**Kick-off: two-seat six-rotor aircraft that folds into a road carrier**

Our customers buy a road vehicle that carries its own small aircraft. They want to park, take the aircraft out, make a short flight and pack it away again. We need that aircraft: electric, two seats, six lift rotors. We will build 200 a year.

**In the air**
- Two people of 80 kg each.
- Empty mass 700 kg.
- 800 V supply, the same as the carrier's.
- Ten minutes of hover (0.17 h) at no more than 172 kW.
- It must hold its heading in gusty wind.
- Losing one rotor must still allow a controlled landing. No single fault in a flight computer or its wiring may stop a rotor.
- Gas from a failed battery must not reach the people.

**On the ground**
- Take-off and landing on a pad 8 m square.
- Hard landings of 3 g, fully loaded.
- Rain, and storage outdoors.

**In the carrier**
- The bay is 2.0 m wide and 2.0 m high inside.
- A lifting platform, 600 mm high when lowered, drives beneath the standing aircraft. From then on it carries the weight.
- The platform has two channels at 270 mm centres, for runners 80 mm wide. Its two catches take 40 mm studs 1,180 mm apart. The charging plug is on the centreline, 275 mm ahead of the studs.
- One person must be able to stow the aircraft without lifting gear.

**Our shop**
We are light-metal fabricators and machinists. We have no composite lay-up, and our lathes cannot swing a part 350 mm across.

---

**What the brief turns into**

I expect about 805 kg empty in metal, so 965 kg with two aboard. Hover then takes 965 × 9.81 / 6 = 1.58 kN from each rotor. A 3 g landing puts 28.4 kN on the legs.

**Lift and power**

1. **Rotors 2.3 m across.** Ideal hover power is about 118 kW for six, which leaves 54 of the 172 kW to cover the losses. Rotors of 1.6 m would need 118 × 2.3 / 1.6 = 170 kW before any loss. Larger ones have no room: side and rear discs already pass 84 mm apart in plan.

2. **Direct-drive outer-rotor motors.** I size a rotor for 2.93 kN at 340 N m and 1,980 rpm. Hover needs 340 × 1.58 / 2.93 = 183 N m against 240 rated. With one rotor out, the hardest-worked needs an estimated 2.61 kN, so 303 N m against a 340 N m peak that lasts two minutes. A gearbox would allow a smaller motor, but adds oil, wear and another way to lose a rotor. The steel shaft runs in two 7210 angular-contact bearings.

3. **Blades that fold on a bolt.** Each has a forged 7075 spar and two bonded skins on a foam core. At 2.2 kg it pulls about 41 kN. Its M20 bolt is in double shear between two 10 mm hub plates: 41,000 / (2 × 314) = 65 MPa.

4. **Three 12.7 kWh batteries.** Ten minutes uses 172 × 0.17 = 29 kWh of 38. Each battery feeds one opposite pair of rotors, so losing one leaves a balanced four at 2.4 kN each on average.

5. **Two reversible ducted fans for heading.** Changing rotor speeds also turns the aircraft, but 2.3 m rotors respond slowly. The fans sit 2.3 m either side of the centreline, under the side motors.

**Folding six arms into one bay**

6. **Upright hinges.** An arm hinged to fold downward must be lifted: 40 kg taken at 1.96 m is 769 N m. On an upright hinge and ground 5° off level it is 67 N m, plus about 20 N m of pin friction. The servo gives 55 N m through 54:18 teeth, and I rate the joint at 150 N m. The price is width, because the side and rear arms lie beside the cabin.

7. **Three levels.** The hinges stand at 2,292, 1,780 and 2,000 mm, front to rear. On one level, a stowed rear arm would pass 19 mm from the side hinge's axis.

8. **A cone pin locks each arm.** A motor's 340 N m reaction acts straight about the hinge, and through its teeth the servo peaks at 300 N m. A 20 mm pin wedges its 1:8 cone in a bush about 63 mm from the axis and takes 5.4 kN, past the gear teeth.

9. **One knuckle for six places.** Clevis and root are milled from 7075 extrusion. Left joints are right ones upside down. Each root has three lock seats, one for each arm angle, and two are plugged. Full thrust gives 2.93 × 1.96 = 5.7 kN m, or 31 kN on each hinge pin across 184 mm.

10. **Pressed arm shells, 2 mm 5052.** Bending near a front arm's root is about 60 MPa, before screw holes; the peak stress and fatigue life at those have to be worked out.

**Carrying lift into the cabin**

11. **Welded 6061 tube cage.** Steel tube of the same sections would weigh nearly three times as much. The side beam crosses the cabin. Front and rear beams, 150 × 206 mm, join two spines over the roof, which hold the cabin by six bolted pads.

12. **A closed bulkhead between seats and batteries.** It reaches from floor to roof and its seams are sealed. A 45 mm pipe leads each battery's gas out through the tail.

**Standing, landing and docking**

13. **Pinned steel legs.** Rear legs carry about three quarters of the weight, so one takes 10.7 kN, 557 mm outboard of its hinge: 5.9 kN m. The actuator peaks at 200 N m and only lifts the leg. Two 20 mm pins, 170 mm from the hinge, take 17.5 kN each, or 56 MPa in shear.

14. **42CrMo4 loops, 40 mm tube.** The rear wall is 4 mm and the stress beside the hub about 780 MPa, so the welded leg is quenched and tempered to about 36 HRC. Front legs need only 2.5 mm, for about 290 MPa.

15. **Docking parts at the carrier's sizes.** Runners and studs hang below the belly, and a floating charge connector is set into it.

**Wiring**

16. **Three flight computers.** Every lift inverter takes 28 V and a data bus from two of them. Cables cross each arm's fold close to its hinge axis, with 340 to 385 mm free between clips. Apart from the docking connector, no plug holds both 800 V and a signal. A wired stop button opens the battery contactors.

**Making it, at 200 a year**

- Frame: box tube and extrusions, sawn, drilled in jigs and TIG welded; the roof hoops are bent.
- Doors and most panels: laser-cut sheet, flat, bent or rolled; no dedicated tools.
- Cabin side panels, arm shells and blade skins: laser-cut blanks, pressed, because they curve two ways.
- Stator carriers: forged, with both bearing seats turned in one chucking.
- Motor bells: forged, then bore and magnet seat milled in one set-up, as they are too large for our lathes.
- Pod rings and hub caps: spun by a supplier, as the rings are 371 mm across.
- Yaw fans: investment cast in A356, with the bore reamed.
- Legs: bent soft, welded, then hardened.
- Bought: motors, inverters, servos, actuators, batteries, bearings, seats, latches.

**Assembly and service**

1. Weld cage and skins in one jig.
2. Fit legs, actuators and leg locks.
3. Fit the side beam's two knuckles. Weld the roof frame aside, fit its four knuckles, and bolt it to the cage.
4. Fit the arms to their roots, then the motors.
5. Slide in the floor, then fit boards, batteries, console and seats.
6. Hang the doors, bond the windscreen and close the panels.
7. Fit the hubs with their blades, set blade friction, pin the nuts, cap the hubs and balance the rotors.

The tail panel unscrews for the batteries. A hatch under each arm reaches its inverter's plugs; the inverter itself lifts out with the motor.

**Check against the brief**

- 200 a year: processes suit it; not costed.
- Two people of 80 kg: to be tested. Calculated full thrust is 1.86 times the loaded weight.
- 700 kg empty: **missed**, about 805 kg, to be weighed. Arm shells, doors and outer panels weigh about 70 kg; bought in carbon fibre of the same thickness, at 1.55 g/cm³ against 2.68, and bonded instead of welded, they save about 30, if the arms prove strong enough. The other 75, and whatever the stronger roof joints and the boarding steps add, must come out of batteries, frame and fold joints; how, and at what cost, has to be worked out.
- 800 V: met; batteries, lift motors and inverters are all 800 V units.
- 172 kW for ten minutes: energy is there in new batteries (29 of 38 kWh), though what aged ones still give has to be tested, but power is probably **missed** by a few kilowatts: hover takes about 167 kW at the shafts, before motor and inverter losses. At 700 kg empty it would take 167 × (860 / 965)^1.5 = 140 kW, so this waits on the weight. To be tested.
- Heading in gusts: to be tested.
- One rotor lost: to be tested. The hardest-worked rotor needs an estimated 2.61 of its 2.93 kN, which leaves little reserve. Its motor then runs at 303 N m, past the 240 rated, so the landing must take no more than the two minutes that its peak allows. The same cut in weight brings that rotor's thrust to 2.61 × 860 / 965 = 2.33 kN.
- Computer or wiring fault: two feeds and two buses per lift inverter; to be tested.
- Battery gas: to be tested.
- 8 m pad: met for size, 6.91 × 6.93 m over the rotors. Landing within the 0.53 m left on each side is to be tested.
- 3 g landing: to be tested, above all the welds at the rear hubs.
- Rain and outdoor storage: seals and drains fitted; to be tested.
- Bay height: 1.91 m from studs to hub caps, so met only if the platform and its clearance take no more than 90 mm of the bay, which you have yet to confirm.
- Bay width: **missed**, 2.05 m over the side motors. This is the price of upright hinges. Their places and the stowed angles must be worked out again, to bring each side motor in by at least 27 mm plus clearance and give the rear motors, 1.99 m across, the same clearance, with the yaw fans still clear of the folded front legs.
- 600 mm platform: met for height, 705 mm under the studs. It must also fit between the rear legs, 1.6 m apart at 600 mm and 1.4 m at the runners, so we need its width from you. As the legs fold, their cranks swing to 47 mm below the studs, so the platform must be clear there.
- Channels, catches and plug: met, with runners 80 mm wide at 270 mm centres, 40 mm studs 1,180 mm apart and the plug 275 mm ahead of them.
- Stowing by one person: to be tested. Arms and legs are powered, but blades fold by hand and the front ones are 2.5 m up, so a bought folding step with a handrail comes with the aircraft: its platform, 0.8 m up, brings them to 1.7 m above the feet.
- No lay-up, lathe limit: met; we lay up nothing, and the largest part we turn, the stator carrier, is 251 mm across as forged, against 350.

Other weak spots: the front roof pads' welds are loaded afresh in every flight and need regular inspection. The roof hoops are highly stressed at the front header with a rotor out. Both carry the cabin, so both must be strengthened there and their fatigue life worked out, at some cost in weight. The cabin floor is 0.9 m up, so boarding needs a step, which must be built in below each door and fold up before docking; how it folds clear of the door, the legs and the platform has to be worked out.

The model that follows has none of these changes yet. Nobody may fly it until the weight is down and the roof joints are stronger, and we can't deliver it until it fits your bay and has its boarding steps.

design.py (build123d, millimetres) builds the pieces and their assembly, and ends with product, the parts list, where each made piece names the folder of its shop programs. Its other words: bodies: what moves as one, the first standing still; joins: how the copies of a body hold; joints: a tree, each at 0 in the pose drawn; stops: copies that meet at the end of a range; couples: gears, screws, belts and cables; order: each copy with the way it comes from, and how far; show: about six seconds of the product at work; carries: the load of its use; yearly: how many are made in a year; spec: the ratings, loads, sizes and flows of such a product; drives: what moves each axis; tools: tool points with their payload; balances: it walks, flies, swims or balances; harnesses: wires and cables with their ends, holds and runs, cut to length. Part 1 of 6:

FILE: design.py
"""Two-seat six-rotor aircraft of a modular flying car, with folding arms, blades and legs.

The nose points to -y. "Right" is +x, as seen from ahead.
"""
import math
from collections import namedtuple
from functools import cache

from build123d import *


SIDES = (1, -1)
BOND = 0.2  # bond line, and the gap of a butt weld
HEX_PLAY = 0.08  # of a broached hexagon on its shaft
BUSH_FLANGE, BUSH_TIGHT, SHIM = 1.4, 0.08, 0.5

BELLY, DECK, FLOOR = 800, 900, 902  # underside and top of the cross tubes, top of the floor sheet
HALF_WIDTH, WAIST, TUMBLEHOME, WAIST_R, EDGE_R = 620, 1500, 8.5, 1500, 65
NOSE_Y, HEEL_Y = -1000, 1060
PEAK, CROWN_R = (-470, 2220), 330
ROOF_SLOPE, TAIL_Y, TAIL_Z, TAIL_R = 10.5, 1440, 1520, 200
SKIN, PANEL, PLATE, GLASS = 1.2, 1, 2, 3
EDGE_BREAK = 0.2  # on both faces of the panels whose cut edges a hand meets
FLANGE_IN, LAP_IN = 95, 68  # from the side: where its flange ends, and where glass and tail panel end
NOSE_TOP, SCREEN_Z, ROOF_END, LAP = 1025, (1000, 1940), 1650, 25
INTAKE = (455, 56, 942)  # each of two: width, height, level
CROSS_HALF, CROSS_BACK, KEEL_HALF = 722, -290, 360
CAGE_X, CAGE_IN, POST_Y, HOOP_END, TAIL_POST = 455, 50, 420, 1830, (1010, 1250)
SEAT_BEAMS, TAIL_BEAM, TUBE_HALF = (-250, 150), 1035, 612
BULKHEAD_Y, BULKHEAD_Z, TRANSIT, TRANSIT_BORE = 395, (952, 1982), (50, 16, 36), 20  # the transit seals round the cables that pass it
SPINE_X, SPINE_UP, HEADERS, RISER, ANTENNAS = 150, 122, (430, 1185, 1720), 1025, [(x, 1000) for x in (330, 0, -330)]  # on the roof's slope
Section = namedtuple("Section", "w h wall r flange sole", defaults=[0, 0])  # flange: the top and bottom of an extrusion, where they are thicker; sole: a spine's underside, on which its pads pull
CAGE, HEADER, SPINE, BEAM = Section(50, 50, 2, 4), Section(80, 50, 3, 5), Section(80, 150, 3, 6, sole=6), Section(150, 206, 3, 8, 6)
LEG_BEAM, FLOOR_BEAM, HINGE_POST, DOOR_BAR = Section(50, 100, 3, 5), Section(50, 100, 2, 4), Section(40, 40, 6, 8), Section(25, 25, 3, 4)
REAR_LEG_BEAM, SPINE_FLANGE = Section(50, 100, 5, 8), (160, 200, 15)  # the rear legs carry three quarters of the weight
BEAM_IN, BEAM_RIB, SPINE_STRAP = BEAM.h / 2 - BEAM.flange, (3, 25, 40), (360, 50, 3)  # the rib's sheet, flanges and hole
PAD_D, RISER_D, RISER_WALL, ROOF_SEAL = 40, 55, 2.5, 6  # rubber of this width closes the roof round pads and risers
STRINGERS, BOX_BAR, STAY, BOSS_D, POST_TOP, POST_BRACE = (150, 330), (12, 30), 12, 30, 1375, 5
CRUSH_D, CRUSH_WALL = 20, 3.5  # sleeves where a bolt passes through a tube
GUIDE_X, GUIDE_Y, INLET_Y, STRIKER_X, SENSOR_AT = 135, (-285, 40), 760, 590, (440, -620)
NOSE_LIGHT, NOSE_LIGHT_Z, REFLECTOR_Y, TRAY_BUMPER_AT, WICK_Y = (210, 16, 6), 850, -936, (453, -320), 1045

# Doors
DOORWAY = [(-640, 975, 60), (365, 975, 60), (365, 1915, 60), (-465, 1915, 90), (-640, 1480, 200)]
WINDOW = [(-575, 1110, 50), (205, 1110, 50), (205, 1860, 50), (-395, 1860, 70), (-575, 1412, 150)]
DOOR_LAP, DOOR_SWING, DOOR_AXIS, HINGE_Z = 18, 70, (634, -664), (1060, 1310)
SEAL, FOAM, SEAL_EDGES = 3, 4.5, (7, 13)  # the gap of a shut door, and the foam that it squeezes by a third
KEEPER, KEEPER_RAMP, CAM, DOOR_POST = (22, 8, 54), 60, 6, (25, 10)
KEEPER_SECTION = [(u * KEEPER[0] / 2, v * KEEPER[1] / 2) for u, v in ((-1, -1), (1, -1), (1, 1), (-0.4, 1), (-1, 0.25))]
CAM_Z = -PLATE - SEAL - SKIN - KEEPER[1]
LEVER, LEVER_CRANK = 200, (-26, -66, 30)  # the inside handle, and between where and how far it steps off the door
HINGE_POST_Y, DOOR_POST_Y, DOOR_RIB_Y, DOOR_RAIL_Z, LATCH_AT = -695, -618, 255, 1010, (325, 1250)
CATCH_AT, REAR_CATCH_AT, BUMPER_AT = (-325, 2030), (435, 1900), (-505, 1740)

# Arms: hinge, direction when spread and when stowed, length, and the motor's face above the hinge
Arm = namedtuple("Arm", "name hinge spread stowed length top phase")
FRONT = Arm("Front", (470, -230, 2292), -55, 90, 1960, 60, 45)
SIDE = Arm("Side", (730, 760, 1780), -8, -86, 1590, 184, 0)
REAR = Arm("Rear", (640, 1435, 2000), 57, -84, 1615, 60, -45)
STATIONS = [(arm, side) for arm in (FRONT, SIDE, REAR) for side in SIDES]
ARM_PLAN = {FRONT: [(230, 75), (430, 94), (950, 66), (1250, 66), (1850, 150)],
            SIDE: [(600, 75), (870, 84), (1230, 122), (1480, 140)],
            REAR: [(950, 75), (1500, 142)]}
ARM_TOP = {FRONT: [(220, 100), (420, 140), (720, 130), (1100, 82), (1780, FRONT.top)], SIDE: [(450, 100), (1240, 146), (1380, SIDE.top)], REAR: [(230, 100), (700, 68), (1400, REAR.top)]}
ARM_BOTTOM = {FRONT: [(220, -100), (800, -52), (1650, -60)], SIDE: [(230, -100), (560, -42), (950, -26), (1150, -45)], REAR: [(230, -100), (800, -68), (1330, -52)]}
ARM_SEAM = {FRONT: 0, SIDE: 25, REAR: 0}
ARM_WALL, ARM_EDGE_R, ARM_BLEND_R = 2, 25, 600
HATCH_IN, HATCH_D, HATCH_HOLE, HATCH_CIRCLE = {FRONT: 120, SIDE: 290, REAR: 120}, 176, 136, 158
COOLER, COOLER_PITCH, OUTLET_SLOTS = (92, 25), 82.5, (50, 65, 80, 95)  # the inverter's fan on the hatch, and where its air leaves the tip
REST_IN, REST_LENGTH, REST_D, REST_UP, REST_WALL, SIDE_REST_Z = 535, 290, 56, 86, 3, 112  # a padded bar on each arm
EYE_IN, LAMP_Z = {FRONT: (600, -30), REAR: (340, 26)}, 80
FLANK_COVER, FLANK_COVER_AT, SEAM_STRAP, SEAM_STRAP_AT = (120, 60), (322, 45), (16, 96), (570, 56)  # on a front arm's inner flank
TIP_BUFFER_AT, TOP_BUFFER_AT = (60, -15), (1305, 82)

# Fold joint, about its hinge with x outward
KNUCKLE_R, KNUCKLE_H, CLEVIS_GAP, ROOT_EAR = 75, 100, 84, (52, 82)
WEB, CLEVIS_BACK, ROOT_BACK = 80, 100, 92
TONGUE, TONGUE_IN, TONGUE_SCREWS = 80, 85, [(x, y) for x in (20, 56) for y in (-26, 26)]
CLEVIS_SCREWS, FITTED_HOLE = [(x, y) for x in (18, 58) for y in (-45, -15, 15, 45)], 10.1  # 14.3 kN on the worst at full thrust, 240 MPa in the beam's flange
CLEVIS_WINDOW, ROOT_WINDOW, WINDOW_R = (-68, 62, -62, 40), (-56, 56, -40, 40), 11
PIN_D, PIN_SEAT, PIN_BORE, BUSH_D, LOCK_D, LOCK_Z, LOCK_STROKE = 35, 30, 18, 41, 20, 67, 22
MODULE, GEAR_TEETH, PINION_TEETH, GEAR_FACE, BACKLASH, GEAR_BORE, GEAR_CIRCLE, PINION_HEX = 2.5, 54, 18, 15, 0.15, 76, 100, 14
PINION_WAY, SERVO_SCREWS, LOCK_SCREWS = 205, [(-47, 49), (-63, -70), (-5, -70)], [(-22, LOCK_Z), (22, LOCK_Z)]
SHROUD_HALF, SHROUD_SLOT, SHROUD_SCREWS = 50, 30, [(-90, -25), (-90, 25)]
LOCK_PLAY, LOCK_TAPER, LOCK_SEAT, LOCK_BUSH, LOCK_TAIL, LOCK_END = 0.03, 1 / 8, 24, (74, 53), -103, -205  # the pin's nose wedges in a bush between these radii
TIE_D, TIE_LENGTH, CLEVIS_TIE, ROOT_TIE, CLIP_BORE, CLIP_OFF = 10, 115, (-170, 34), (162, 12), 19, 16

MOTOR_CIRCLE, MOTOR_PILOT, SEAT_D, SEAT_H = 200, 160, 226, 14  # 8 x M10 and an H7 pilot
RING_WALL, POD_RING = 1.5, [(81, 1.5), (150, 1.5, 8), (174, 14, 8), (175, 32, 4), (183, 38, 4), (184, 64)]
CARRIER_FORGING = [(0, -10), (82, -10), (83, -0.5, 3), (125.5, -0.5), (121.5, 114), (114.5, 114), (110.5, 12, 2), (57, 12, 3), (53, 112), (0, 112)]
BELL_FORGING = [(0, 154), (63, 154), (64.5, 140, 5), (173, 140, 10), (176, 48), (167.5, 48), (165, 131, 6), (64.5, 131, 3), (63, 126), (0, 126)]
CARRIER_Z, CARRIER_D, STATOR_SHOULDER = (-8, 110), 234, 244
STATOR_BORE, STATOR_D, STATOR_Z, MAGNET_D, MAGNET_Z = 240, 313, (50, 112), 338, (50, 112)
SHAFT_D, BEARING_D, BEARING_W, BEARING_Z, SEAL_D, SLEEVE_D, CLIP_GROOVE = 50, 90, 20, (18, 78), 80, 62, (93.5, 3.15)  # bearings 7210, circlip DIN 472
BELL_RIM, BELL_BOSS, VENT_D = MAGNET_Z[0], (128, 152), 40
SHAFT_END, SHAFT_BORE, SHAFT_HOLLOW, BEARING_SEAT = 5, 34, 160, 89.97  # the seat is N7
HOLDER_D, HOLDER_Z = 10, (-5.3, 13)  # keeps the sensor's magnet away from the steel, and 1.5 over its chip
DRAIN, DRAIN_R, CARRIER_FLOOR = 6, 142, 12
DOWEL, DOWEL_Z, STATOR_DOWEL_R, RING_DOWEL_R = (6, 10), 57, 113, 165.5  # radial pins key the stator and the magnet ring
TAB_WASHER, TAB_WAY = 1.25, (6, 3, 22)  # washer MB10, and the width, depth and end of the shaft's keyway for it
TRIM_CIRCLE, TRIM_HOLES, TRIM_WEIGHT, BELL_DISC = 300, 12, 3, (131, 140)  # a rotor is balanced by weights screwed on its bell
INVERTER_CIRCLE, PHASE_WAY, PHASE_R, PHASE_HOLE, PHASE_BORE, SENSOR_SCREWS = 134, 45, 69.5, 19, 12, [(0, -58), (0, 58)]
INVERTER_Z, INVERTER_FLAT, FAN_INVERTER_FEET = (-84, -34), -50, (-35, 35)

ROTOR_R, PIVOT_R, HUB_CIRCLE, HUB_PILOT, HUB_R, HUB_PLATE, SPACER_R = 1150, 100, 100, 60, 64, 10, 62
CUFF_R, CUFF_H, CUFF_LENGTH, BLADE_BUSH, BLADE_BOLT, WASHER = 34, 26, 60, 23, 20, 1
CUFF_PAD, CUFF_STOCK = 48, 0.45  # the forge coins the pads to this stock as it trims the flash
CONE, CONE_FROM = 3, 100  # the blade rises outward, so that its own pull takes most of the bending out of it
# At even steps from root to tip: chord, thickness, pitch, leading edge ahead of the pivot, width of the spar
BLADE = [(56, 23, 0, 27, 46), (90, 22, 2, 33, 64), (150, 19, 13, 40, 56), (178, 18, 17.5, 44, 48), (179, 17, 17, 45, 43), (172, 16, 16, 44, 40), (163, 15, 15, 42, 37),
         (152, 13.5, 13.5, 39, 35), (140, 12, 12.5, 36, 33), (127, 11, 11.5, 33, 31), (113, 9.5, 10.5, 29, 29), (96, 8, 9.5, 24, 27), (60, 5.5, 8.5, 12, 24)]
BLADE_ROOT, BLADE_TIP, BLADE_SKIN, SKIN_FROM, SKIN_LAP, FILM = 30, ROTOR_R - PIVOT_R, 0.6, 115, 10, 0.1  # the skins lie in rebates, on film adhesive
NIP = 0.08  # the hub plates are sprung so far apart by blade and washers
HUB_GAP = CUFF_H + 2 * WASHER - NIP
BLADE_Z = BELL_BOSS[1] + HUB_PLATE + HUB_GAP / 2
HUB_TOP = BELL_BOSS[1] + 2 * HUB_PLATE + HUB_GAP
BLADE_FOLD = math.floor(180 - math.degrees(math.asin((SPACER_R + CUFF_R) / PIVOT_R)))
CAP_TOP, CAP_WALL = 256, 1
HUB_CAP, SIDE_CAP = [(3.3, 1), (62, 1, 45), (78, 53)], [(3.3, 1), (124, 1, 36), (131, 53)]

# Yaw fan
DUCT_D, DUCT_LENGTH, DUCT_WALL, DUCT_Z, LIP_D, VANE = 290, 284, 2, -82, 8, 3
FAN_D, FAN_BLADES, FAN_HUB, FAN_CUP, FAN_CIRCLE, FAN_LEAD, FAN_INVERTER_IN = 280, 7, 80, (-75, 5), 44, -105, 540
FAN_BORE, FAN_KEY = 12, (4, 7.8)  # H7, with a keyway to DIN 6885

# Legs: hinge, angle off plumb, length, travel, wall of the tube
Leg = namedtuple("Leg", "name x y splay length travel wall")
FRONT_LEG, REAR_LEG = Leg("Front", 760, -665, 28, 936, 160, 2.5), Leg("Rear", 658, 715, 34, 997, 132, 4)
LEGS = [(leg, side) for leg in (FRONT_LEG, REAR_LEG) for side in SIDES]
LEG_Z, LEG_D, LEG_BEND, LEG_HALF, FOOT_HALF, LEG_KNEE = 850, 40, 80, 275, 140, 130
BRACE_D, BRACES, SLEEVE_WALL, SLEEVE_UP = 22, (66, 275), 3.5, 285
HUB_D, HUB_FLAT, HUB_LENGTH, JOURNAL, LEG_BUSH, LEG_HEX, BRACKET_R = 70, 28, 50, 54, 60, 22, 40
LEG_PLAY = 0.25  # of a hub's journal and hexagon, which welding and hardening move
HUB_HOLLOW, HEX_LAND = 40, 15  # the hexagon is short, so that the two hubs may lie a degree out of line
LEG_LOCK_R, CRANK_Y, CRANK_EYE, CRANK_HOLE = 170, (266, 276), 22, 20.3  # two pins lock a leg down: 17 kN each in a 3 g landing
LOCK_GUIDE, LOCK_GUIDE_Y = (30, 56, 10), (173, 265)  # shank, flange and its thickness; its ends
BRACKET_Y, LEG_BEAM_Y, LEG_BOLTS, ACTUATOR_Y = (233, 248), 208, (-80, -260), (103, 183)

# Cockpit and supply
SEAT_X, SEAT_RAIL, CONSOLE, CONSOLE_Y = 290, 110, (58, 1120), (-760, 380)
DESK, STICK_Y, STOP_Y, DISPLAY_Y, STICK_PORTS = 4, -270, -430, -680, (-24, 0, 24)
PACK, PACK_PITCH, PACK_BOLTS, PACK_SOCKET = (265, 360, 300), 275, 90, 120
VENT_PIPE, VENT_Z, VENT_IN = (45, 0.5), 200, 20  # diameter and wall, height on a module, depth in its port
BOX, BOX_Z, BACKUP, BACKUP_AT = (520, 200, 120), 1320, (130, 90, 170), (355, 1100)
BOARD, STANDOFF = 1.6, 10
FOLD_BOARD, FOLD_HOLES = (270, 90), [(x, y) for x in (-129, 0, 129) for y in (-39, 39)]
FLIGHT_BOARD, FLIGHT_HOLES, COMPUTER_COVER = (180, 100), [(x, y) for x in (-85, 85) for y in (-42, 16)], (78, -50, 25, 18)  # the cover's half width, ends and height
FOLD_ROW, DRIVE_PORTS, AUX_PORTS = 22, (-75, 75, -115, 115, -95, 95), (-50, 25, 50, -25)  # sockets J2 to J7, J8 to J11
FLIGHT_PORTS = [(0, 38)] + [(18 * k, 41) for k in (-3, -2, 2, 3, -1, 1, -4, 4)]  # the feed J1, and sockets J2 to J9
BOARD_REST, BOARD_REST_Y = (120, 15), 25  # behind the sockets, where plugs are pushed in
SENSOR_BOARD, SENSOR_PLUG = (30, 130), (-11, -25)
RAIL_D, RAIL_Z = 12, 1730
FLOOR_HOLES, GROMMET_HOLE, BEAM_HOLE, SMALL_HOLE, KEY_HOLE, SIDE_ENTRY = [(0, -640), (550, 660), (550, 770)], 32, 46, 16, 20, 250


# ---------------------------------------------------------------- geometry helpers

Hole = namedtuple("Hole", "at along d depth kind", defaults=[""])  # kind: "tap" or "ream", and "blind"
PITCH = {3: 0.5, 4: 0.7, 5: 0.8, 6: 1, 8: 1.25, 10: 1.5, 12: 1.75, 16: 2}
X, Y, Z = Vector(1, 0, 0), Vector(0, 1, 0), Vector(0, 0, 1)
CUT, KEEP = Mode.SUBTRACT, Mode.INTERSECT
POINT = 0.3  # height of a drill's point, in diameters


def sin(a):
    return math.sin(math.radians(a))


def cos(a):
    return math.cos(math.radians(a))


def tan(a):
    return math.tan(math.radians(a))


def polar(r, a):
    return r * cos(a), r * sin(a)


def circle_of(d, count, start=0.0):
    return [polar(d / 2, start + 360 * k / count) for k in range(count)]


def between(rows, x):
    """The value at x on straight lines through rows."""
    (a, u), (b, v) = next((p, q) for p, q in zip(rows, rows[1:]) if x <= q[0])
    return u + (v - u) * (x - a) / (b - a)


def path(points, closed=False):
    """Lines through points (u, v), with an arc where a point has a radius as its third number."""
    spots, runs = [Vector(p[0], p[1]) for p in points], []
    for k, (p, b) in enumerate(zip(points, spots)):
        if len(p) < 3:
            runs.append([b])
            continue
        u, v = (spots[k - 1] - b).normalized(), (spots[(k + 1) % len(spots)] - b).normalized()
        half = u.get_angle(v) / 2
        runs.append([b + u * (p[2] / tan(half)), b + (u + v).normalized() * (p[2] / sin(half) - p[2]), b + v * (p[2] / tan(half))])
    edges = []
    for k, run in enumerate(runs):
        after = runs[(k + 1) % len(runs)][0]
        edges += [Edge.make_three_point_arc(*run)] if len(run) == 3 else []
        edges += [Edge.make_line(run[-1], after)] if (closed or k < len(runs) - 1) and (after - run[-1]).length > 1e-6 else []
    return Wire(edges)


def outline(points):
    return Face(path(points, True))


def inset(points, by, closed=False):
    """The same path, moved to its left."""
    spots, out = [Vector(p[0], p[1]) for p in points], []
    for k, (p, b) in enumerate(zip(points, spots)):
        u, v = b - spots[k - 1], spots[(k + 1) % len(spots)] - b
        u, v = (v, v) if k == 0 and not closed else (u, u) if k == len(spots) - 1 and not closed else (u, v)
        m, n = Z.cross(u).normalized(), Z.cross(v).normalized()
        q = b + (m + n) * (by / (1 + m.dot(n)))
        out.append((q.X, q.Y, *(r - by * math.copysign(1, u.cross(v).Z) for r in p[2:])))
    return out


def mirrored(points):
    """A path and, before it, its mirror image."""
    return [(-p[0], *p[1:]) for p in points[::-1]] + points


def strip(points, thickness):
    """The section of a bent sheet that lies left of the path."""
    return outline(points + inset(points, thickness)[::-1])


def prism(face, plane, start, end, mode=Mode.ADD):
    return extrude(plane.offset(start) * face, end - start, dir=plane.z_dir, mode=mode)


def oblong(u0, u1, v0, v1, r=0):
    return outline([(u, v, r) if r else (u, v) for u, v in ((u0, v0), (u1, v0), (u1, v1), (u0, v1))])


def block(x0, x1, y0, y1, z0, z1, r=0, mode=Mode.ADD):
    return prism(oblong(x0, x1, y0, y1, r), Plane.XY, z0, z1, mode)


def hexagon(flats, z0, z1, mode=Mode.ADD):
    return prism(outline(circle_of(flats / cos(30), 6)), Plane.XY, z0, z1, mode)


def peg(at, along, d, length, mode=Mode.ADD):
    return add(Solid.make_cylinder(d / 2, length, Plane(at, z_dir=along)), mode=mode)


def turned(profile, mode=Mode.ADD):
    return revolve(Plane.XZ * outline(profile), Axis.Z, mode=mode)


def ring(bore, d, z0, z1, edge=0.0):
    """The profile of a plain ring, with chamfers."""
    a, b, c = bore / 2, d / 2, edge
    if not edge:
        return [(a, z0), (b, z0), (b, z1), (a, z1)]
    return [(a + c, z0), (b - c, z0), (b, z0 + c), (b, z1 - c), (b - c, z1), (a + c, z1), (a, z1 - c), (a, z0 + c)]


def pilot(hole):
    """Diameter and depth of the drill that goes ahead of a tap or reamer."""
    if "tap" in hole.kind:
        return round(hole.d - PITCH[hole.d] + 0.001, 1), hole.depth + 3 * PITCH[hole.d]
    return (math.ceil(2 * hole.d - 1) / 2 if hole.d > 13 else hole.d - 0.2, hole.depth) if "ream" in hole.kind else (hole.d, hole.depth)


def drilled(holes):
    tools = []
    for hole in holes:
        r, (core, deep) = hole.d / 2, pilot(hole)
        profile = [(0, -1), (r, -1), (r, hole.depth + 0.5), (0, hole.depth + 0.5)]
        if "blind" in hole.kind:
            step = [(core / 2, hole.depth), (core / 2, deep)] if core < hole.d else []
            profile = [(0, -1), (r, -1), (r, hole.depth), *step, (0, deep + POINT * core)]
        tools.append(Plane(hole.at, z_dir=hole.along) * Solid.revolve(Plane.XZ * outline(profile), 360, Axis.Z))
    add(tools, mode=CUT)


def cut_edges(sheet, thickness):
    """The square edges round both faces of a cut sheet."""
    faces = [(face, set(face.edges())) for face in sheet.faces()]

    def square(edge):
        normals = [face.normal_at(edge @ 0.5) for face, rim in faces if edge in rim]
        return normals[0].get_angle(normals[-1]) > 30

    return [edge for edge in sheet.edges() if square(edge) and not math.isclose(edge.length, thickness, rel_tol=0.1)]


def break_edges(part, thickness, size):
    if size:
        chamfer(cut_edges(part.part, thickness), size)


def facing(at, out):
    return Plane(at, z_dir=out).location


def spot(place, *at):
    return (place * Pos(*at)).position


def way(place, along):
    return spot(place, along) - place.position


def holes_under(screws, start, d, depth, kind="", place=Location()):
    """The holes, in a piece's own frame, that begin so far under the heads of these screws."""
    own = [place.inverse() * screw for screw in screws]
    return [Hole(spot(at, 0, 0, -start), way(at, -Z), d, depth, kind) for at in own]


def tube_outlines(section):
    w, h, wall, r = section.w / 2, section.h / 2, section.wall, section.r
    flange = section.flange or wall
    return [[(-u, v0, corner), (u, v0, corner), (u, v1, corner), (-u, v1, corner)] for u, v0, v1, corner in ((w, -h, h, r), (w - wall, flange - h, h - (section.sole or flange), r - wall))]


def box_tube(section, plane, start, end, bevels=(0, 0)):
    w, h, (outer, inner) = section.w / 2, section.h / 2, tube_outlines(section)
    hollow = outline(outer) - outline(inner)
    prism(hollow, plane, start - 2 * h, end + 2 * h)
    a, b = (2 * h * tan(bevel) for bevel in bevels)
    prism(outline([(-2 * h, start - a), (2 * h, start + a), (2 * h, end + b), (-2 * h, end - b)]), Plane((0, 0, 0), plane.y_dir, plane.x_dir), -2 * w, 2 * w, KEEP)


def socket(at, out, d):
    """A panel socket on a bought unit; its mouth is SOCKET from the wall."""
    peg(Vector(at) - out, out, d, SOCKET + 1)


SOCKET = 12


# ---------------------------------------------------------------- places

ROOF = Pos(0, *PEAK) * Rot(-ROOF_SLOPE, 0, 0)
RAKE = math.degrees(math.atan2(PEAK[1] - FLOOR, PEAK[0] - NOSE_Y))
SCREEN = Pos(0, NOSE_Y, FLOOR) * Rot(RAKE, 0, 0)
UNDERCUT = math.degrees(math.atan2(TAIL_Z - FLOOR, TAIL_Y - HEEL_Y))
TAIL = Pos(0, HEEL_Y, FLOOR) * Rot(UNDERCUT, 0, 0) * Rot(0, 180, 0)
FLIP = Rot(180, 0, 0)


def roof_z(y, up=0.0):
    return PEAK[1] - (y - PEAK[0]) * tan(ROOF_SLOPE) + up / cos(ROOF_SLOPE)


def screen_y(z, inside=0.0):
    return NOSE_Y + (z - FLOOR) / tan(RAKE) + inside / sin(RAKE)


def side_x(z):
    return HALF_WIDTH - max(z - WAIST, 0) * tan(TUMBLEHOME)


Strut = namedtuple("Strut", "place length bevels")


def strut(a, b, cuts):
    """A tube from a to b (y, z) whose ends are cut along lines of these slopes."""
    along = Vector(0, b[0] - a[0], b[1] - a[1])
    slope = math.degrees(math.atan2(along.Z, along.Y))
    return Strut(Plane((0, *a), X, along).location, along.length, tuple((cut - slope) % 180 - 90 for cut in cuts))


HOOP_UNDER = -CAGE_IN - CAGE.h / 2
SILL_Z, SILL_TOP = DECK + CAGE.h / 2, DECK + CAGE.h
MID_Y, MID_Z = SIDE.hinge[1:]
SPINE_Y = FRONT.hinge[1] + BEAM.w / 2 + SPINE_FLANGE[2], REAR.hinge[1] - BEAM.w / 2 - SPINE_FLANGE[2]
STRUTS = {"Sill": strut((screen_y(SILL_Z, -HOOP_UNDER), SILL_Z), (HEEL_Y - 5, SILL_Z), (RAKE, 90)),
          "Door pillar": strut((POST_Y, SILL_TOP), (POST_Y, roof_z(POST_Y, HOOP_UNDER)), (0, -ROOF_SLOPE)),
          "Beam post": strut((MID_Y, SILL_TOP), (MID_Y, MID_Z - BEAM.h / 2), (0, 0)),
          "Beam hanger": strut((MID_Y, MID_Z + BEAM.h / 2), (MID_Y, roof_z(MID_Y, HOOP_UNDER)), (0, -ROOF_SLOPE)),
          "Tail post": strut((TAIL_POST[0], SILL_TOP), (TAIL_POST[1], roof_z(TAIL_POST[1], HOOP_UNDER)), (0, -ROOF_SLOPE)),
          "Spine": strut(*((y, roof_z(y, SPINE_UP)) for y in SPINE_Y), (90, 90))}
HOOP = inset([(screen_y(DECK + 5), DECK + 5), (*PEAK, CROWN_R), tuple(spot(ROOF, 0, HOOP_END, 0))[1:]], -CAGE_IN)

CLEVISES = [Pos(s * a.hinge[0], *a.hinge[1:]) * Rot(0, 90 - 90 * s, 0) for a, s in STATIONS]  # left joints are right ones upside down
ROOTS = [at * Rot(0, 0, a.spread) for at, (a, s) in zip(CLEVISES, STATIONS)]
ARMS = [Pos(at.position) * Rot(0, 0, 90 - s * (90 - a.spread)) for at, (a, s) in zip(CLEVISES, STATIONS)]
PODS = [at * Pos(a.length, 0, a.top) for at, (a, s) in zip(ARMS, STATIONS)]
ROTORS = [at * Rot(0, 0, s * a.phase) for at, (a, s) in zip(PODS, STATIONS)]
TURNS = (-1, 1, 1, -1, -1, 1)  # seen from above, 1 is anticlockwise
BLADES = [at * Rot(0, 0, turn) * Pos(PIVOT_R, 0, BLADE_Z) for at in ROTORS for turn in (0, 180)]
PINION_AT = polar(MODULE * (GEAR_TEETH + PINION_TEETH) / 2, PINION_WAY)
FOLD_RATIO = GEAR_TEETH / PINION_TEETH
PINIONS = [at * Pos(*PINION_AT, 1 - ROOT_EAR[0]) * Rot(0, 0, PINION_WAY + 180 + 180 / PINION_TEETH + FOLD_RATIO * (PINION_WAY - a.spread)) for at, (a, s) in zip(CLEVISES, STATIONS)]
FANS = [at * Pos(SIDE.length, 0, DUCT_Z) * Rot(0, 0, 90 - 90 * s) * Rot(90, 0, 0) for at, s in zip(ARMS[2:4], SIDES)]  # z forward, y up
MOUNTS = [Pos(s * leg.x, leg.y, LEG_Z) * Rot(0, 0, 90 - 90 * s) for leg, s in LEGS]
LOOPS = [at * Rot(0, -leg.splay, 0) for at, (leg, s) in zip(MOUNTS, LEGS)]
LEG_AXES = [Plane((0, 0, 0), -Z, Y * end).location for end in SIDES]  # z along the hinge, x toward the foot
LEG_LOCKS = [at * Plane((-LEG_LOCK_R, s * LOCK_GUIDE_Y[0], 0), X, Y * -s).location for at in MOUNTS for s in SIDES]  # z the way a pin withdraws
FOLD_BOARDS = [Plane((0, BULKHEAD_Y - PLATE + STANDOFF, 1510), -X, Y).location, Plane((0, -200, DECK + STANDOFF), Y, Z).location]
FLIGHT_BOARDS = [Plane((x, BULKHEAD_Y - PLATE + STANDOFF, 1612), -X, Y).location for x in (230, 0, -230)]
PACKS = [Pos(k * PACK_PITCH, REAR_LEG.y, FLOOR) for k in (1, 0, -1)]
BOX_AT, CONSOLE_AT = Pos(0, BULKHEAD_Y, BOX_Z), Pos(0, sum(CONSOLE_Y) / 2, 0)
DOOR_X = HALF_WIDTH + SEAL  # inner face of a door's skin
DOOR_HINGES = [Pos(s * DOOR_AXIS[0], DOOR_AXIS[1], z) * Rot(0, 90 - 90 * s, 0) for s in SIDES for z in HINGE_Z]
LATCHES = [Plane((s * (DOOR_X + PLATE), *LATCH_AT), Y, X * s).location for s in SIDES]
RAIL_Y, RAIL_HALF = POST_Y + (CAGE.h + RAIL_D) / 2, CAGE_X + 15


def hatch_place(arm):
    return Pos(arm.length - HATCH_IN[arm], 0, ARM_BOTTOM[arm][-1][1]) * FLIP


def on_slope(rows, x):
    """A place on an arm's top or bottom."""
    return Pos(x, 0, between(rows, x)) * Rot(0, -math.degrees(math.atan(between(rows, x + 1) - between(rows, x))), 0)


def on_flank(k, hand, x, z):
    """A place on the rear (1) or front (-1) flank of the k-th arm, z outward."""
    arm, side = STATIONS[k]
    return ARMS[k] * Pos(0, 0, z) * Rot(-90 * side * hand, 0, 0) * on_slope(ARM_PLAN[arm] + [(arm.length, ARM_PLAN[arm][-1][1])], x)


def on_side(side, y, z, out=0.0):
    """A place on the leaning part of the cabin's side, z outward."""
    return Plane((side * side_x(z), y, z), Y * side, (side * cos(TUMBLEHOME), 0, sin(TUMBLEHOME))).location * Pos(0, 0, out)


def each(places, *within):
    return [at * inner for at in places for inner in within]


HATCHES = [at * hatch_place(a) for at, (a, s) in zip(ARMS, STATIONS)]
RESTS = [at * (Pos(0, 0, SIDE_REST_Z) * Rot(90 * s, 0, 0) * on_slope(ARM_PLAN[a], a.length - REST_IN) if a == SIDE else on_slope(ARM_TOP[a], a.length - REST_IN))
         for at, (a, s) in zip(ARMS, STATIONS)]  # a side arm's stands on its front flank: the rear arm stows over it
CABLE_MOUNTS = [at * on_slope(ARM_TOP[a], a.length - REST_IN) * Pos(0, 0, -ARM_WALL) * Rot(90, 0, 0) for at, (a, s) in zip(ARMS, STATIONS)]
EYES = [on_flank(k, 1, a.length - EYE_IN[a][0], EYE_IN[a][1]) * Rot(90, 0, 0) for k, (a, s) in enumerate(STATIONS) if a in EYE_IN]
FAN_INVERTER = on_slope(ARM_BOTTOM[SIDE], SIDE.length - FAN_INVERTER_IN)

# Screws, each with its z out of the work
BEAM_SCREWS = [facing((-CLEVIS_BACK - x, y, s * BEAM.h / 2), Z * s) for s in SIDES for x, y in CLEVIS_SCREWS]
ROOT_SCREWS = [facing((ROOT_BACK + x, y, s * KNUCKLE_H), Z * s) for s in SIDES for x, y in TONGUE_SCREWS]
GEAR_SCREWS = [facing((x, y, -ROOT_EAR[0] - 16), -Z) for x, y in circle_of(GEAR_CIRCLE, 4, 45)]
COVER_SCREWS = [facing((x, s * (KNUCKLE_R + PANEL), z), Y * s) for s in SIDES for x, z in SHROUD_SCREWS]
DRIVE_SCREWS = [facing((-CLEVIS_BACK - 16, y, z), -X) for y, z in SERVO_SCREWS]
LATCH_SCREWS = [facing((-CLEVIS_BACK - 4, y, z), -X) for y, z in LOCK_SCREWS]
GUIDE_SCREWS = [Pos(0, y, 4) for y, z in LOCK_SCREWS]
MOTOR_SCREWS = [Pos(x, y, 12) for x, y in circle_of(MOTOR_CIRCLE, 8, 22.5)]
INVERTER_SCREWS = [facing((x, y, INVERTER_Z[0]), -Z) for x, y in circle_of(INVERTER_CIRCLE, 3)]
HUB_SCREWS = [Pos(x, y, HUB_TOP) for x, y in circle_of(HUB_CIRCLE, 8, 22.5)]
TRIM_SCREWS = [Pos(x, y, BELL_DISC[1] + TRIM_WEIGHT) for x, y in circle_of(TRIM_CIRCLE, TRIM_HOLES)]
STATOR_DOWELS, RING_DOWELS = ([facing((x, y, DOWEL_Z), (x, y, 0)) for x, y in circle_of(2 * r, count)] for r, count in ((STATOR_DOWEL_R, 2), (RING_DOWEL_R, 3)))
HATCH_SCREWS = [Pos(x, y, PANEL) for x, y in circle_of(HATCH_CIRCLE, 3)]
COOLER_SCREWS = [Pos(s * COOLER_PITCH / 2, d * COOLER_PITCH / 2, PANEL) for s in SIDES for d in SIDES]
FAN_SCREWS = [Pos(x, y, FAN_CUP[1]) for x, y in circle_of(FAN_CIRCLE, 3)]
FAN_INVERTER_SCREWS = [FAN_INVERTER * facing((x, 0, 0), -Z) for x in FAN_INVERTER_FEET]
TRAY_SCREWS = [facing((x, FRONT_LEG.y + s * LEG_BEAM_Y, BELLY - SKIN), -Z) for s in SIDES for x in (-630, -210, 210, 630)]
BELLY_ROWS = (*SEAT_BEAMS, REAR_LEG.y - LEG_BEAM_Y, REAR_LEG.y + LEG_BEAM_Y)
BELLY_SCREWS = [facing((s * x, y, BELLY - PANEL), -Z) for y in BELLY_ROWS for s in SIDES for x in (385, 590)]
TAIL_SCREWS = [TAIL * Pos(-s * (HALF_WIDTH - (FLANGE_IN + LAP_IN) / 2), up, PANEL) for s in SIDES for up in (50, 330, 610)]
ROOF_LAP_SCREWS = [facing((x, TAIL_Y + PANEL, ROOF_END + LAP / 2), Y) for x in (-380, 0, 380)]
SEAT_SCREWS = [Pos(s * SEAT_X + d * SEAT_RAIL, y, FLOOR + 6) for y in SEAT_BEAMS for s in SIDES for d in SIDES]
PACK_SCREWS = [at * Pos(d * PACK_BOLTS, s * LEG_BEAM_Y, PLATE) for s in (-1, 1) for at in PACKS for d in SIDES]
CONSOLE_SCREWS = [Pos(s * (CONSOLE[0] + 9), y, FLOOR + PANEL) for s in SIDES for y in (CONSOLE_Y[0] + 40, sum(CONSOLE_Y) / 2, CONSOLE_Y[1] - 40)]
CONTROL_SCREWS = [facing((d * 30, y, CONSOLE[1] - DESK), -Z) for y in (STICK_Y, DISPLAY_Y) for d in SIDES]
BOX_FIXINGS, BACKUP_FIXINGS = [(x, z) for x in (-230, 230) for z in (20, 100)], [(0, 30), (0, 140)]
BOX_SCREWS = [facing((x, BULKHEAD_Y - PLATE - BOX_BAR[0], BOX_Z + z), -Y) for x, z in BOX_FIXINGS]
BACKUP_SCREWS = [facing((BACKUP_AT[0] + x, BULKHEAD_Y - PLATE, BACKUP_AT[1] + z), -Y) for x, z in BACKUP_FIXINGS]
EARTH = facing((-400, BULKHEAD_Y - PLATE, BOX_Z + 60), Y)
FLIGHT_FIXINGS, FOLD_FIXINGS = ([at * Pos(x, y, BOARD) for at in boards for x, y in spots] for boards, spots in ((FLIGHT_BOARDS, FLIGHT_HOLES), (FOLD_BOARDS, FOLD_HOLES)))
BOARD_FIXINGS = FLIGHT_FIXINGS + FOLD_FIXINGS
POST_SCREWS = [facing((s * (HALF_WIDTH + 6), HINGE_POST_Y, z + d * 20), X * s) for s in SIDES for z in HINGE_Z for d in SIDES]
DOOR_SCREWS = [facing((s * (DOOR_X + PLATE + 4), DOOR_POST_Y, z + d * 20), X * s) for s in SIDES for z in HINGE_Z for d in SIDES]
PADS = [ROOF * Pos(s * SPINE_X, along, HEADER.h / 2 - CAGE_IN) for along in HEADERS for s in SIDES]
PAD_H = SPINE_UP - SPINE.h / 2 + CAGE_IN - HEADER.h / 2
PAD_SEALS, RISER_SEALS = ([ROOF * Pos(s * SPINE_X, along, 0) for along in rows for s in SIDES] for rows in (HEADERS, [RISER]))
RECEIVERS = [ROOF * Pos(x, along, 0) for x, along in ANTENNAS]
GROMMETS = [Pos(x, y, DECK) for x, y in FLOOR_HOLES] + [Pos(-x, y, DECK) for x, y in FLOOR_HOLES[1:]]
RIVET_NUT, PANEL_NUT, PASSED = 11, 6, 4.5  # holes for M8 and M4 rivet nuts, and round an M4 screw
RISER_TOP = ROOF * facing((0, RISER, SPINE_UP - SPINE.h / 2), -Z)
CABLE_ENTRIES = {FRONT: (SPINE_X, 1), SIDE: (SIDE_ENTRY, -1), REAR: (SPINE_X, -1)}  # where, and in which wall of the beam


def on_crown(x, y):
    """A place on the roof where it curves down to the windscreen."""
    centre = spot(ROOF, x, CROWN_R * tan((RAKE + ROOF_SLOPE) / 2), -CROWN_R)
    out = Vector(0, y - centre.Y, math.sqrt(CROWN_R ** 2 - (y - centre.Y) ** 2))
    return facing(centre + out, out) if out.Y < CROWN_R * sin(ROOF_SLOPE) else facing((x, y, roof_z(y)), way(ROOF, Z))


KEY_HOLES = [on_crown(at.position.X, at.position.Y) for at in each(CLEVISES[:2], *BEAM_SCREWS[:len(CLEVIS_SCREWS)])]  # the front beam's lower screws come out through them


def underside(y, wall):
    return holes_under([at for at in BELLY_SCREWS if abs(at.position.Y - y) < 1], PANEL, PANEL_NUT, wall, place=Pos(0, y, LEG_Z))


def leg_bolt_holes(leg):
    return [Hole((s * (leg.x + x), -LEG_BEAM.w / 2, 0), Y, d, LEG_BEAM.w) for s in SIDES for x, d in (*((x, CRUSH_D) for x in LEG_BOLTS), (-LEG_LOCK_R, LOCK_GUIDE[0]))]


def cable_holes(x, face):
    return [Hole((s * x, face * BEAM.w / 2, 0), Y * -face, BEAM_HOLE, BEAM.wall) for s in SIDES]


HOLES = {
    "Front cross tube": leg_bolt_holes(FRONT_LEG) + [Hole((0, -LEG_BEAM.w / 2, 0), Y, CRUSH_D, LEG_BEAM.w)] + holes_under(TRAY_SCREWS[:4], SKIN, PANEL_NUT, LEG_BEAM.wall, place=Pos(0, FRONT_LEG.y + LEG_BEAM_Y, LEG_Z)),
    "Rear cross tube": leg_bolt_holes(REAR_LEG) + underside(BELLY_ROWS[2], REAR_LEG_BEAM.wall) + holes_under(PACK_SCREWS[:6], 2 * PLATE, RIVET_NUT, REAR_LEG_BEAM.wall, place=Pos(0, BELLY_ROWS[2], LEG_Z)),
    "Seat beam": underside(SEAT_BEAMS[0], FLOOR_BEAM.wall) + holes_under(SEAT_SCREWS[:4], 6 + PLATE, RIVET_NUT, FLOOR_BEAM.wall, place=Pos(0, SEAT_BEAMS[0], LEG_Z)),
    "Tail beam": [Hole((s * STRIKER_X, 0, -FLOOR_BEAM.h / 2), Z, BOSS_D, FLOOR_BEAM.h) for s in SIDES],
    "Striker boss": [Hole((0, 0, 0), Z, 12, 24, "blind tap")],
    "Box bar": [Hole((x, -BOX_BAR[0] / 2, 0), Y, 6.6, BOX_BAR[0]) for x, z in BOX_FIXINGS[::2]],
    "Magnet holder": [Hole((0, 0, HOLDER_Z[0]), Z, 6.1, 3, "blind")],
    "Roof header": [Hole((s * SPINE_X, 0, -HEADER.h / 2), Z, CRUSH_D, HEADER.h) for s in SIDES],
    "Spine": holes_under([RISER_TOP], 0, BEAM_HOLE, SPINE.sole, place=STRUTS["Spine"].place),
    "Hinge post": [Hole((HINGE_POST.w / 2, 0, at.position.Z - FLOOR), -X, 5, HINGE_POST.wall, "tap") for at in POST_SCREWS[:4]],
    "Door post": [Hole((DOOR_POST[0] / 2, 0, at.position.Z - DOOR_RAIL_Z), -X, 5, 13, "blind tap") for at in DOOR_SCREWS[:4]],
    "Clevis": holes_under(BEAM_SCREWS, BEAM.flange + BOND, 10, 12, "tap") + holes_under(DRIVE_SCREWS, 16, 6, 20, "tap") + holes_under(LATCH_SCREWS, 4, 4, 10, "blind tap")
    + holes_under(COVER_SCREWS, PANEL, 4, 13, "tap") + [Hole((-CLEVIS_BACK, 0, LOCK_Z), X, LOCK_D, 20, "ream"), Hole((*CLEVIS_TIE, BOND - BEAM_IN), Z, TIE_D + 0.1, 12)],
    "Arm root": holes_under(ROOT_SCREWS, ARM_WALL + BOND, 8, 13, "tap") + [Hole((*ROOT_TIE, ARM_WALL + BOND - KNUCKLE_H), Z, TIE_D + 0.1, 13)]
    + [Hole((*polar(-KNUCKLE_R, -a.spread), LOCK_Z), Vector(*polar(1, -a.spread)), LOCK_SEAT, KNUCKLE_R - LOCK_BUSH[1], "blind ream") for a in (FRONT, SIDE, REAR)],
    "Fold gear": [Hole((x, y, GEAR_FACE), -Z, 8, GEAR_FACE, "tap") for x, y in circle_of(GEAR_CIRCLE, 4, 45)],
    **dict.fromkeys(("Lock pin", "Leg lock pin"), [Hole((0, 0, 0), Z, 6, 12, "blind tap")]),
    "Lock guide": [Hole((0, y, 0), Z, 4, LOCK_GUIDE[2], "tap") for y, z in LOCK_SCREWS],
    "Motor seat": holes_under(MOTOR_SCREWS, 12 + ARM_WALL, 10, SEAT_H, "tap"),
    "Pod ring": holes_under(MOTOR_SCREWS, 12 - RING_WALL, 11, RING_WALL) + [Hole((*polar(DRAIN_R, a), RING_WALL), -Z, DRAIN, RING_WALL) for a in (-60, 0, 60)],
    "Stator carrier": [Hole((x, y, RING_WALL), Z, 11, 10.5) for x, y in circle_of(MOTOR_CIRCLE, 8, 22.5)] + [Hole((x, y, CARRIER_Z[0]), Z, 5, 20, "tap") for x, y in circle_of(INVERTER_CIRCLE, 3)]
    + [Hole((*polar(PHASE_R, PHASE_WAY), CARRIER_Z[0]), Z, PHASE_HOLE, 20)] + [Hole((x, y, CARRIER_Z[0]), Z, 3, 8, "blind tap") for x, y in SENSOR_SCREWS]
    + [Hole((*polar(CARRIER_D / 2, a), CARRIER_FLOOR + 2.5), Vector(*polar(-1, a)), DRAIN, 12, "blind") for a in range(0, 360, 90)]  # they cut into the floor, so that no water stands on it
    + holes_under(STATOR_DOWELS, STATOR_DOWEL_R - STATOR_BORE / 2, DOWEL[0], 9, "ream"),
    "Motor bell": holes_under(RING_DOWELS, -10.5, DOWEL[0], 8, "ream") + holes_under(TRIM_SCREWS, TRIM_WEIGHT, 5, BELL_DISC[1] - BELL_DISC[0], "tap"),
    "Hub spacer": [Hole((x, y, HUB_GAP), -Z, 10.5, HUB_GAP) for x, y in circle_of(HUB_CIRCLE, 8, 22.5)],
    "Blade": [Hole((0, 0, CUFF_H / 2), -Z, BLADE_BUSH, CUFF_H, "ream")],
    "Cap post": [Hole((0, 0, CAP_TOP - CAP_WALL), -Z, 6, 14, "blind tap")],
    "Fan cup": holes_under(FAN_SCREWS, 0, 5.5, FAN_CUP[1]),
    "Leg shaft": [Hole((0, 0, s * (LEG_HALF + HUB_LENGTH / 2)), Z * -s, 8, 16, "blind tap") for s in SIDES],
    "Leg crank": [Hole((LEG_LOCK_R, 0, (CRANK_Y[1] - CRANK_Y[0]) / 2), -Z, CRANK_HOLE, CRANK_Y[1] - CRANK_Y[0], "ream")],
    "Roof pad": [Hole((0, 0, 0), Z, 12, 34, "blind tap")],
}
for arm, entry in CABLE_ENTRIES.items():
    HOLES[f"{arm.name} beam"] = cable_holes(*entry) + holes_under(each([Rot(0, 0, a) * Pos(arm.hinge[0], 0, 0) for a in (0, 180)], *BEAM_SCREWS), 0, FITTED_HOLE, BEAM.flange, "ream")


def flanged_bush(bore, d, flange, length):
    """Its flange lies under z = 0."""
    a, b = bore / 2, (d + BUSH_TIGHT) / 2
    return [(a + 0.5, -BUSH_FLANGE), (flange / 2, -BUSH_FLANGE), (flange / 2, 0), (b, 0), (b, length - 1), (b - 0.5, length), (a + 0.5, length), (a, length - 0.5), (a, 0.5 - BUSH_FLANGE)]


# Threads that the lathe cuts: diameter, pitch, and the radius and ends of the relief
THREADS = {"Hinge pin": (PIN_SEAT, 1.5, 13.8, 52, 56), "Rotor shaft": (SHAFT_D, 1.5, 23.8, 18, 22), "Docking striker": (12, 1.75, 4.7, 0, 4)}


def relief(name):
    d, pitch, r, low, high = THREADS[name]
    return [(r, low), (r, high)]


def lock_taper(depth):
    """The radius of a lock's cone, so far into its bush."""
    return (LOCK_D - LOCK_PLAY - LOCK_TAPER * (depth + 1)) / 2


LOCK_NOSE = -LOCK_TAIL - LOCK_BUSH[0]  # where a pin enters its bush
PIN_INSIDE = -LOCK_TAIL - CLEVIS_BACK  # how far its tail lies in the actuator
LEG_PIN, GUIDE_LENGTH = CRANK_Y[1] - LOCK_GUIDE_Y[0] + PIN_INSIDE, LOCK_GUIDE_Y[1] - LOCK_GUIDE_Y[0]
PIN_R, GUIDE_R = (LOCK_D - LOCK_PLAY) / 2, LOCK_GUIDE[0] / 2 - 0.04

# Turned pieces, as (radius, z)
PROFILES = {
    "Hinge bush": flanged_bush(PIN_D, BUSH_D, 55, KNUCKLE_H - CLEVIS_GAP),
    "Leg bush": flanged_bush(JOURNAL, LEG_BUSH, HUB_D - 2, BRACKET_Y[1] - BRACKET_Y[0]),
    "Hinge pin": [(PIN_BORE / 2, 42), (14, 42), (PIN_SEAT / 2, 43), (PIN_SEAT / 2, 52), *relief("Hinge pin"), (PIN_SEAT / 2 + 0.035, 56), (PIN_SEAT / 2 + 0.035, ROOT_EAR[1]),
                  (17, ROOT_EAR[1]), (PIN_D / 2 - 0.05, ROOT_EAR[1] + 0.5), (PIN_D / 2 - 0.05, 100.3), (24, 100.3), (24, 103), (23, 104), (PIN_BORE / 2, 104)],
    "Lock pin": [(0, 0), (9.5, 0), (PIN_R, 0.5), (PIN_R, LOCK_NOSE - 1), (lock_taper(17), LOCK_NOSE + 17), (7.8, LOCK_NOSE + 19), (0, LOCK_NOSE + 19)],
    "Lock bush": [(lock_taper(0), -LOCK_BUSH[0]), (LOCK_SEAT / 2 + 0.03, -LOCK_BUSH[0]), (LOCK_SEAT / 2 + 0.03, -LOCK_BUSH[1] - 1), (LOCK_SEAT / 2 - 0.2, -LOCK_BUSH[1]), (lock_taper(LOCK_BUSH[0] - LOCK_BUSH[1]), -LOCK_BUSH[1])],
    "Leg lock pin": [(0, 0), (9.5, 0), (PIN_R - 0.02, 0.5), (PIN_R - 0.02, LEG_PIN + 1), (7, LEG_PIN + 8), (0, LEG_PIN + 8)],
    "Lock guide": [(LOCK_D / 2, 0), (LOCK_GUIDE[1] / 2, 0), (LOCK_GUIDE[1] / 2, LOCK_GUIDE[2]), (GUIDE_R, LOCK_GUIDE[2]), (GUIDE_R, GUIDE_LENGTH - 1), (GUIDE_R - 1, GUIDE_LENGTH), (LOCK_D / 2, GUIDE_LENGTH)],
    "Fold gear": ring(GEAR_BORE, MODULE * (GEAR_TEETH + 2), 0, GEAR_FACE),
    "Fold pinion": ring(PINION_HEX, MODULE * (PINION_TEETH + 2), 0, GEAR_FACE),
    "Motor seat": ring(MOTOR_PILOT, SEAT_D, -ARM_WALL - SEAT_H, -ARM_WALL, 1),
    "Rotor shaft": [(0, HOLDER_Z[1]), (HOLDER_D / 2 + 0.05, HOLDER_Z[1]), (HOLDER_D / 2 + 0.05, SHAFT_END), (24, SHAFT_END), (SHAFT_D / 2, 6), (SHAFT_D / 2, 18), *relief("Rotor shaft"), (SHAFT_D / 2 + 0.005, 22),
                    (SHAFT_D / 2 + 0.005, BELL_BOSS[0]), (SHAFT_D / 2 + 0.04, BELL_BOSS[0] + 1), (SHAFT_D / 2 + 0.04, BELL_BOSS[1]),
                    (HUB_PILOT / 2 - 0.03, BELL_BOSS[1]), (HUB_PILOT / 2 - 0.03, HUB_TOP - 1), (29, HUB_TOP),
                    (SHAFT_BORE / 2, HUB_TOP), (SHAFT_BORE / 2, HUB_TOP - SHAFT_HOLLOW), (0, HUB_TOP - SHAFT_HOLLOW)],

    "Bearing spacer": ring(82, BEARING_D - 0.2, BEARING_Z[0] + BEARING_W, BEARING_Z[1], 0.5),
    "Inner spacer": ring(SHAFT_D + 0.1, 58, BEARING_Z[0] + BEARING_W, BEARING_Z[1], 0.5),  # ground to length with the outer one: the matched bearings then have their preload
    "Seal sleeve": ring(SHAFT_D + 0.1, SLEEVE_D, BEARING_Z[1] + BEARING_W, BELL_BOSS[0], 0.8),
    "Hub spacer": ring(76, 2 * SPACER_R, 0, HUB_GAP, 0.5),
    "Cap post": [(0, HUB_TOP - 15), (16, HUB_TOP - 15), (SHAFT_BORE / 2 - 0.05, HUB_TOP - 14), (SHAFT_BORE / 2 - 0.05, HUB_TOP), (19, HUB_TOP), (19, HUB_TOP + 3), (10, HUB_TOP + 3), (10, CAP_TOP - CAP_WALL), (0, CAP_TOP - CAP_WALL)],
    "Fan cup": [(36.5, FAN_CUP[0]), (FAN_HUB / 2 - 1, FAN_CUP[0]), (FAN_HUB / 2, FAN_CUP[0] + 1), (FAN_HUB / 2, FAN_CUP[1]), (14, FAN_CUP[1]), (14, 0), (36, 0), (36, FAN_CUP[0] + 0.5)],
    "Leg hub": [(HUB_HOLLOW / 2, -17), (JOURNAL / 2 - 1, -17), ((JOURNAL - LEG_PLAY) / 2, -16), ((JOURNAL - LEG_PLAY) / 2, 0), (HUB_D / 2, 0), (HUB_D / 2, HUB_LENGTH - 1), (HUB_D / 2 - 1, HUB_LENGTH),
                (LEG_HEX / 2, HUB_LENGTH), (LEG_HEX / 2, HUB_LENGTH - HEX_LAND), (HUB_HOLLOW / 2, HUB_LENGTH - HEX_LAND - 5)],
    "Docking striker": [(0, -95), (15, -95), (20, -90), (20, 0), *relief("Docking striker"), (6, 4), (6, 19), (5, 20), (0, 20)],
}
CARRIER_OUTSIDE = [(MOTOR_PILOT / 2 - 1, CARRIER_Z[0]), (MOTOR_PILOT / 2 - 0.04, CARRIER_Z[0] + 1), (MOTOR_PILOT / 2 - 0.04, RING_WALL), (CARRIER_D / 2, RING_WALL), (CARRIER_D / 2, STATOR_Z[0] - 6),
                   (STATOR_SHOULDER / 2, STATOR_Z[0] - 6), (STATOR_SHOULDER / 2, STATOR_Z[0]), (STATOR_BORE / 2 - 0.04, STATOR_Z[0]), (STATOR_BORE / 2 - 0.04, CARRIER_Z[1] - 1), (STATOR_BORE / 2 - 0.5, CARRIER_Z[1])]
CARRIER_BORE = [(BEARING_D / 2 + 1, CARRIER_Z[0]), (BEARING_SEAT / 2, CARRIER_Z[0] + 1), (BEARING_SEAT / 2, BEARING_Z[1] + BEARING_W), (SEAL_D / 2, BEARING_Z[1] + BEARING_W), (SEAL_D / 2, CARRIER_Z[1])]


# ---------------------------------------------------------------- welded frame

def cross_tube(name):
    section, half = CROSS_TUBES[name]
    with BuildPart() as part:
        box_tube(section, Plane.YZ, -half, half)
        drilled(HOLES[name])
    return part.part


CROSS_TUBES = {"Front cross tube": (LEG_BEAM, FRONT_LEG.x - 45), "Rear cross tube": (REAR_LEG_BEAM, TUBE_HALF), "Seat beam": (FLOOR_BEAM, TUBE_HALF), "Tail beam": (FLOOR_BEAM, TUBE_HALF),
               "Roof header": (HEADER, CAGE_X - CAGE.w / 2), **{f"{a.name} beam": (BEAM, a.hinge[0] - CLEVIS_BACK) for a in (FRONT, SIDE, REAR)}}


@cache
def make_front_cross_tube():
    return cross_tube("Front cross tube")


@cache
def make_rear_cross_tube():
    return cross_tube("Rear cross tube")


@cache
def make_seat_beam():
    return cross_tube("Seat beam")


@cache
def make_tail_beam():
    return cross_tube("Tail beam")


@cache
def make_roof_header():
    return cross_tube("Roof header")


@cache
def make_front_beam():
    return cross_tube("Front beam")


@cache
def make_side_beam():
    return cross_tube("Side beam")


@cache
def make_rear_beam():
    return cross_tube("Rear beam")


def cage_strut(name):
    with BuildPart() as part:
        box_tube(CAGE, Plane.XY, 0, STRUTS[name].length, STRUTS[name].bevels)
    return part.part


@cache
def make_sill():
    return cage_strut("Sill")


@cache
def make_door_pillar():
    return cage_strut("Door pillar")


@cache
def make_beam_post():
    return cage_strut("Beam post")


@cache
def make_beam_hanger():
    return cage_strut("Beam hanger")


@cache
def make_tail_post():
    return cage_strut("Tail post")


@cache
def make_spine():
    with BuildPart() as part:
        box_tube(SPINE, Plane.XY, 0, STRUTS["Spine"].length, STRUTS["Spine"].bevels)
        drilled(HOLES["Spine"])
    return part.part


@cache
def make_roof_hoop():
    """Windscreen pillar and roof rail in one bent tube."""
    line = Plane.YZ * path(HOOP)
    with BuildPart() as part:
        with BuildSketch(Plane(line @ 0, X, line % 0)):
            RectangleRounded(CAGE.w, CAGE.h, CAGE.r)
            RectangleRounded(CAGE.w - 2 * CAGE.wall, CAGE.h - 2 * CAGE.wall, CAGE.r - CAGE.wall, mode=CUT)
        sweep(path=line)
    return part.part
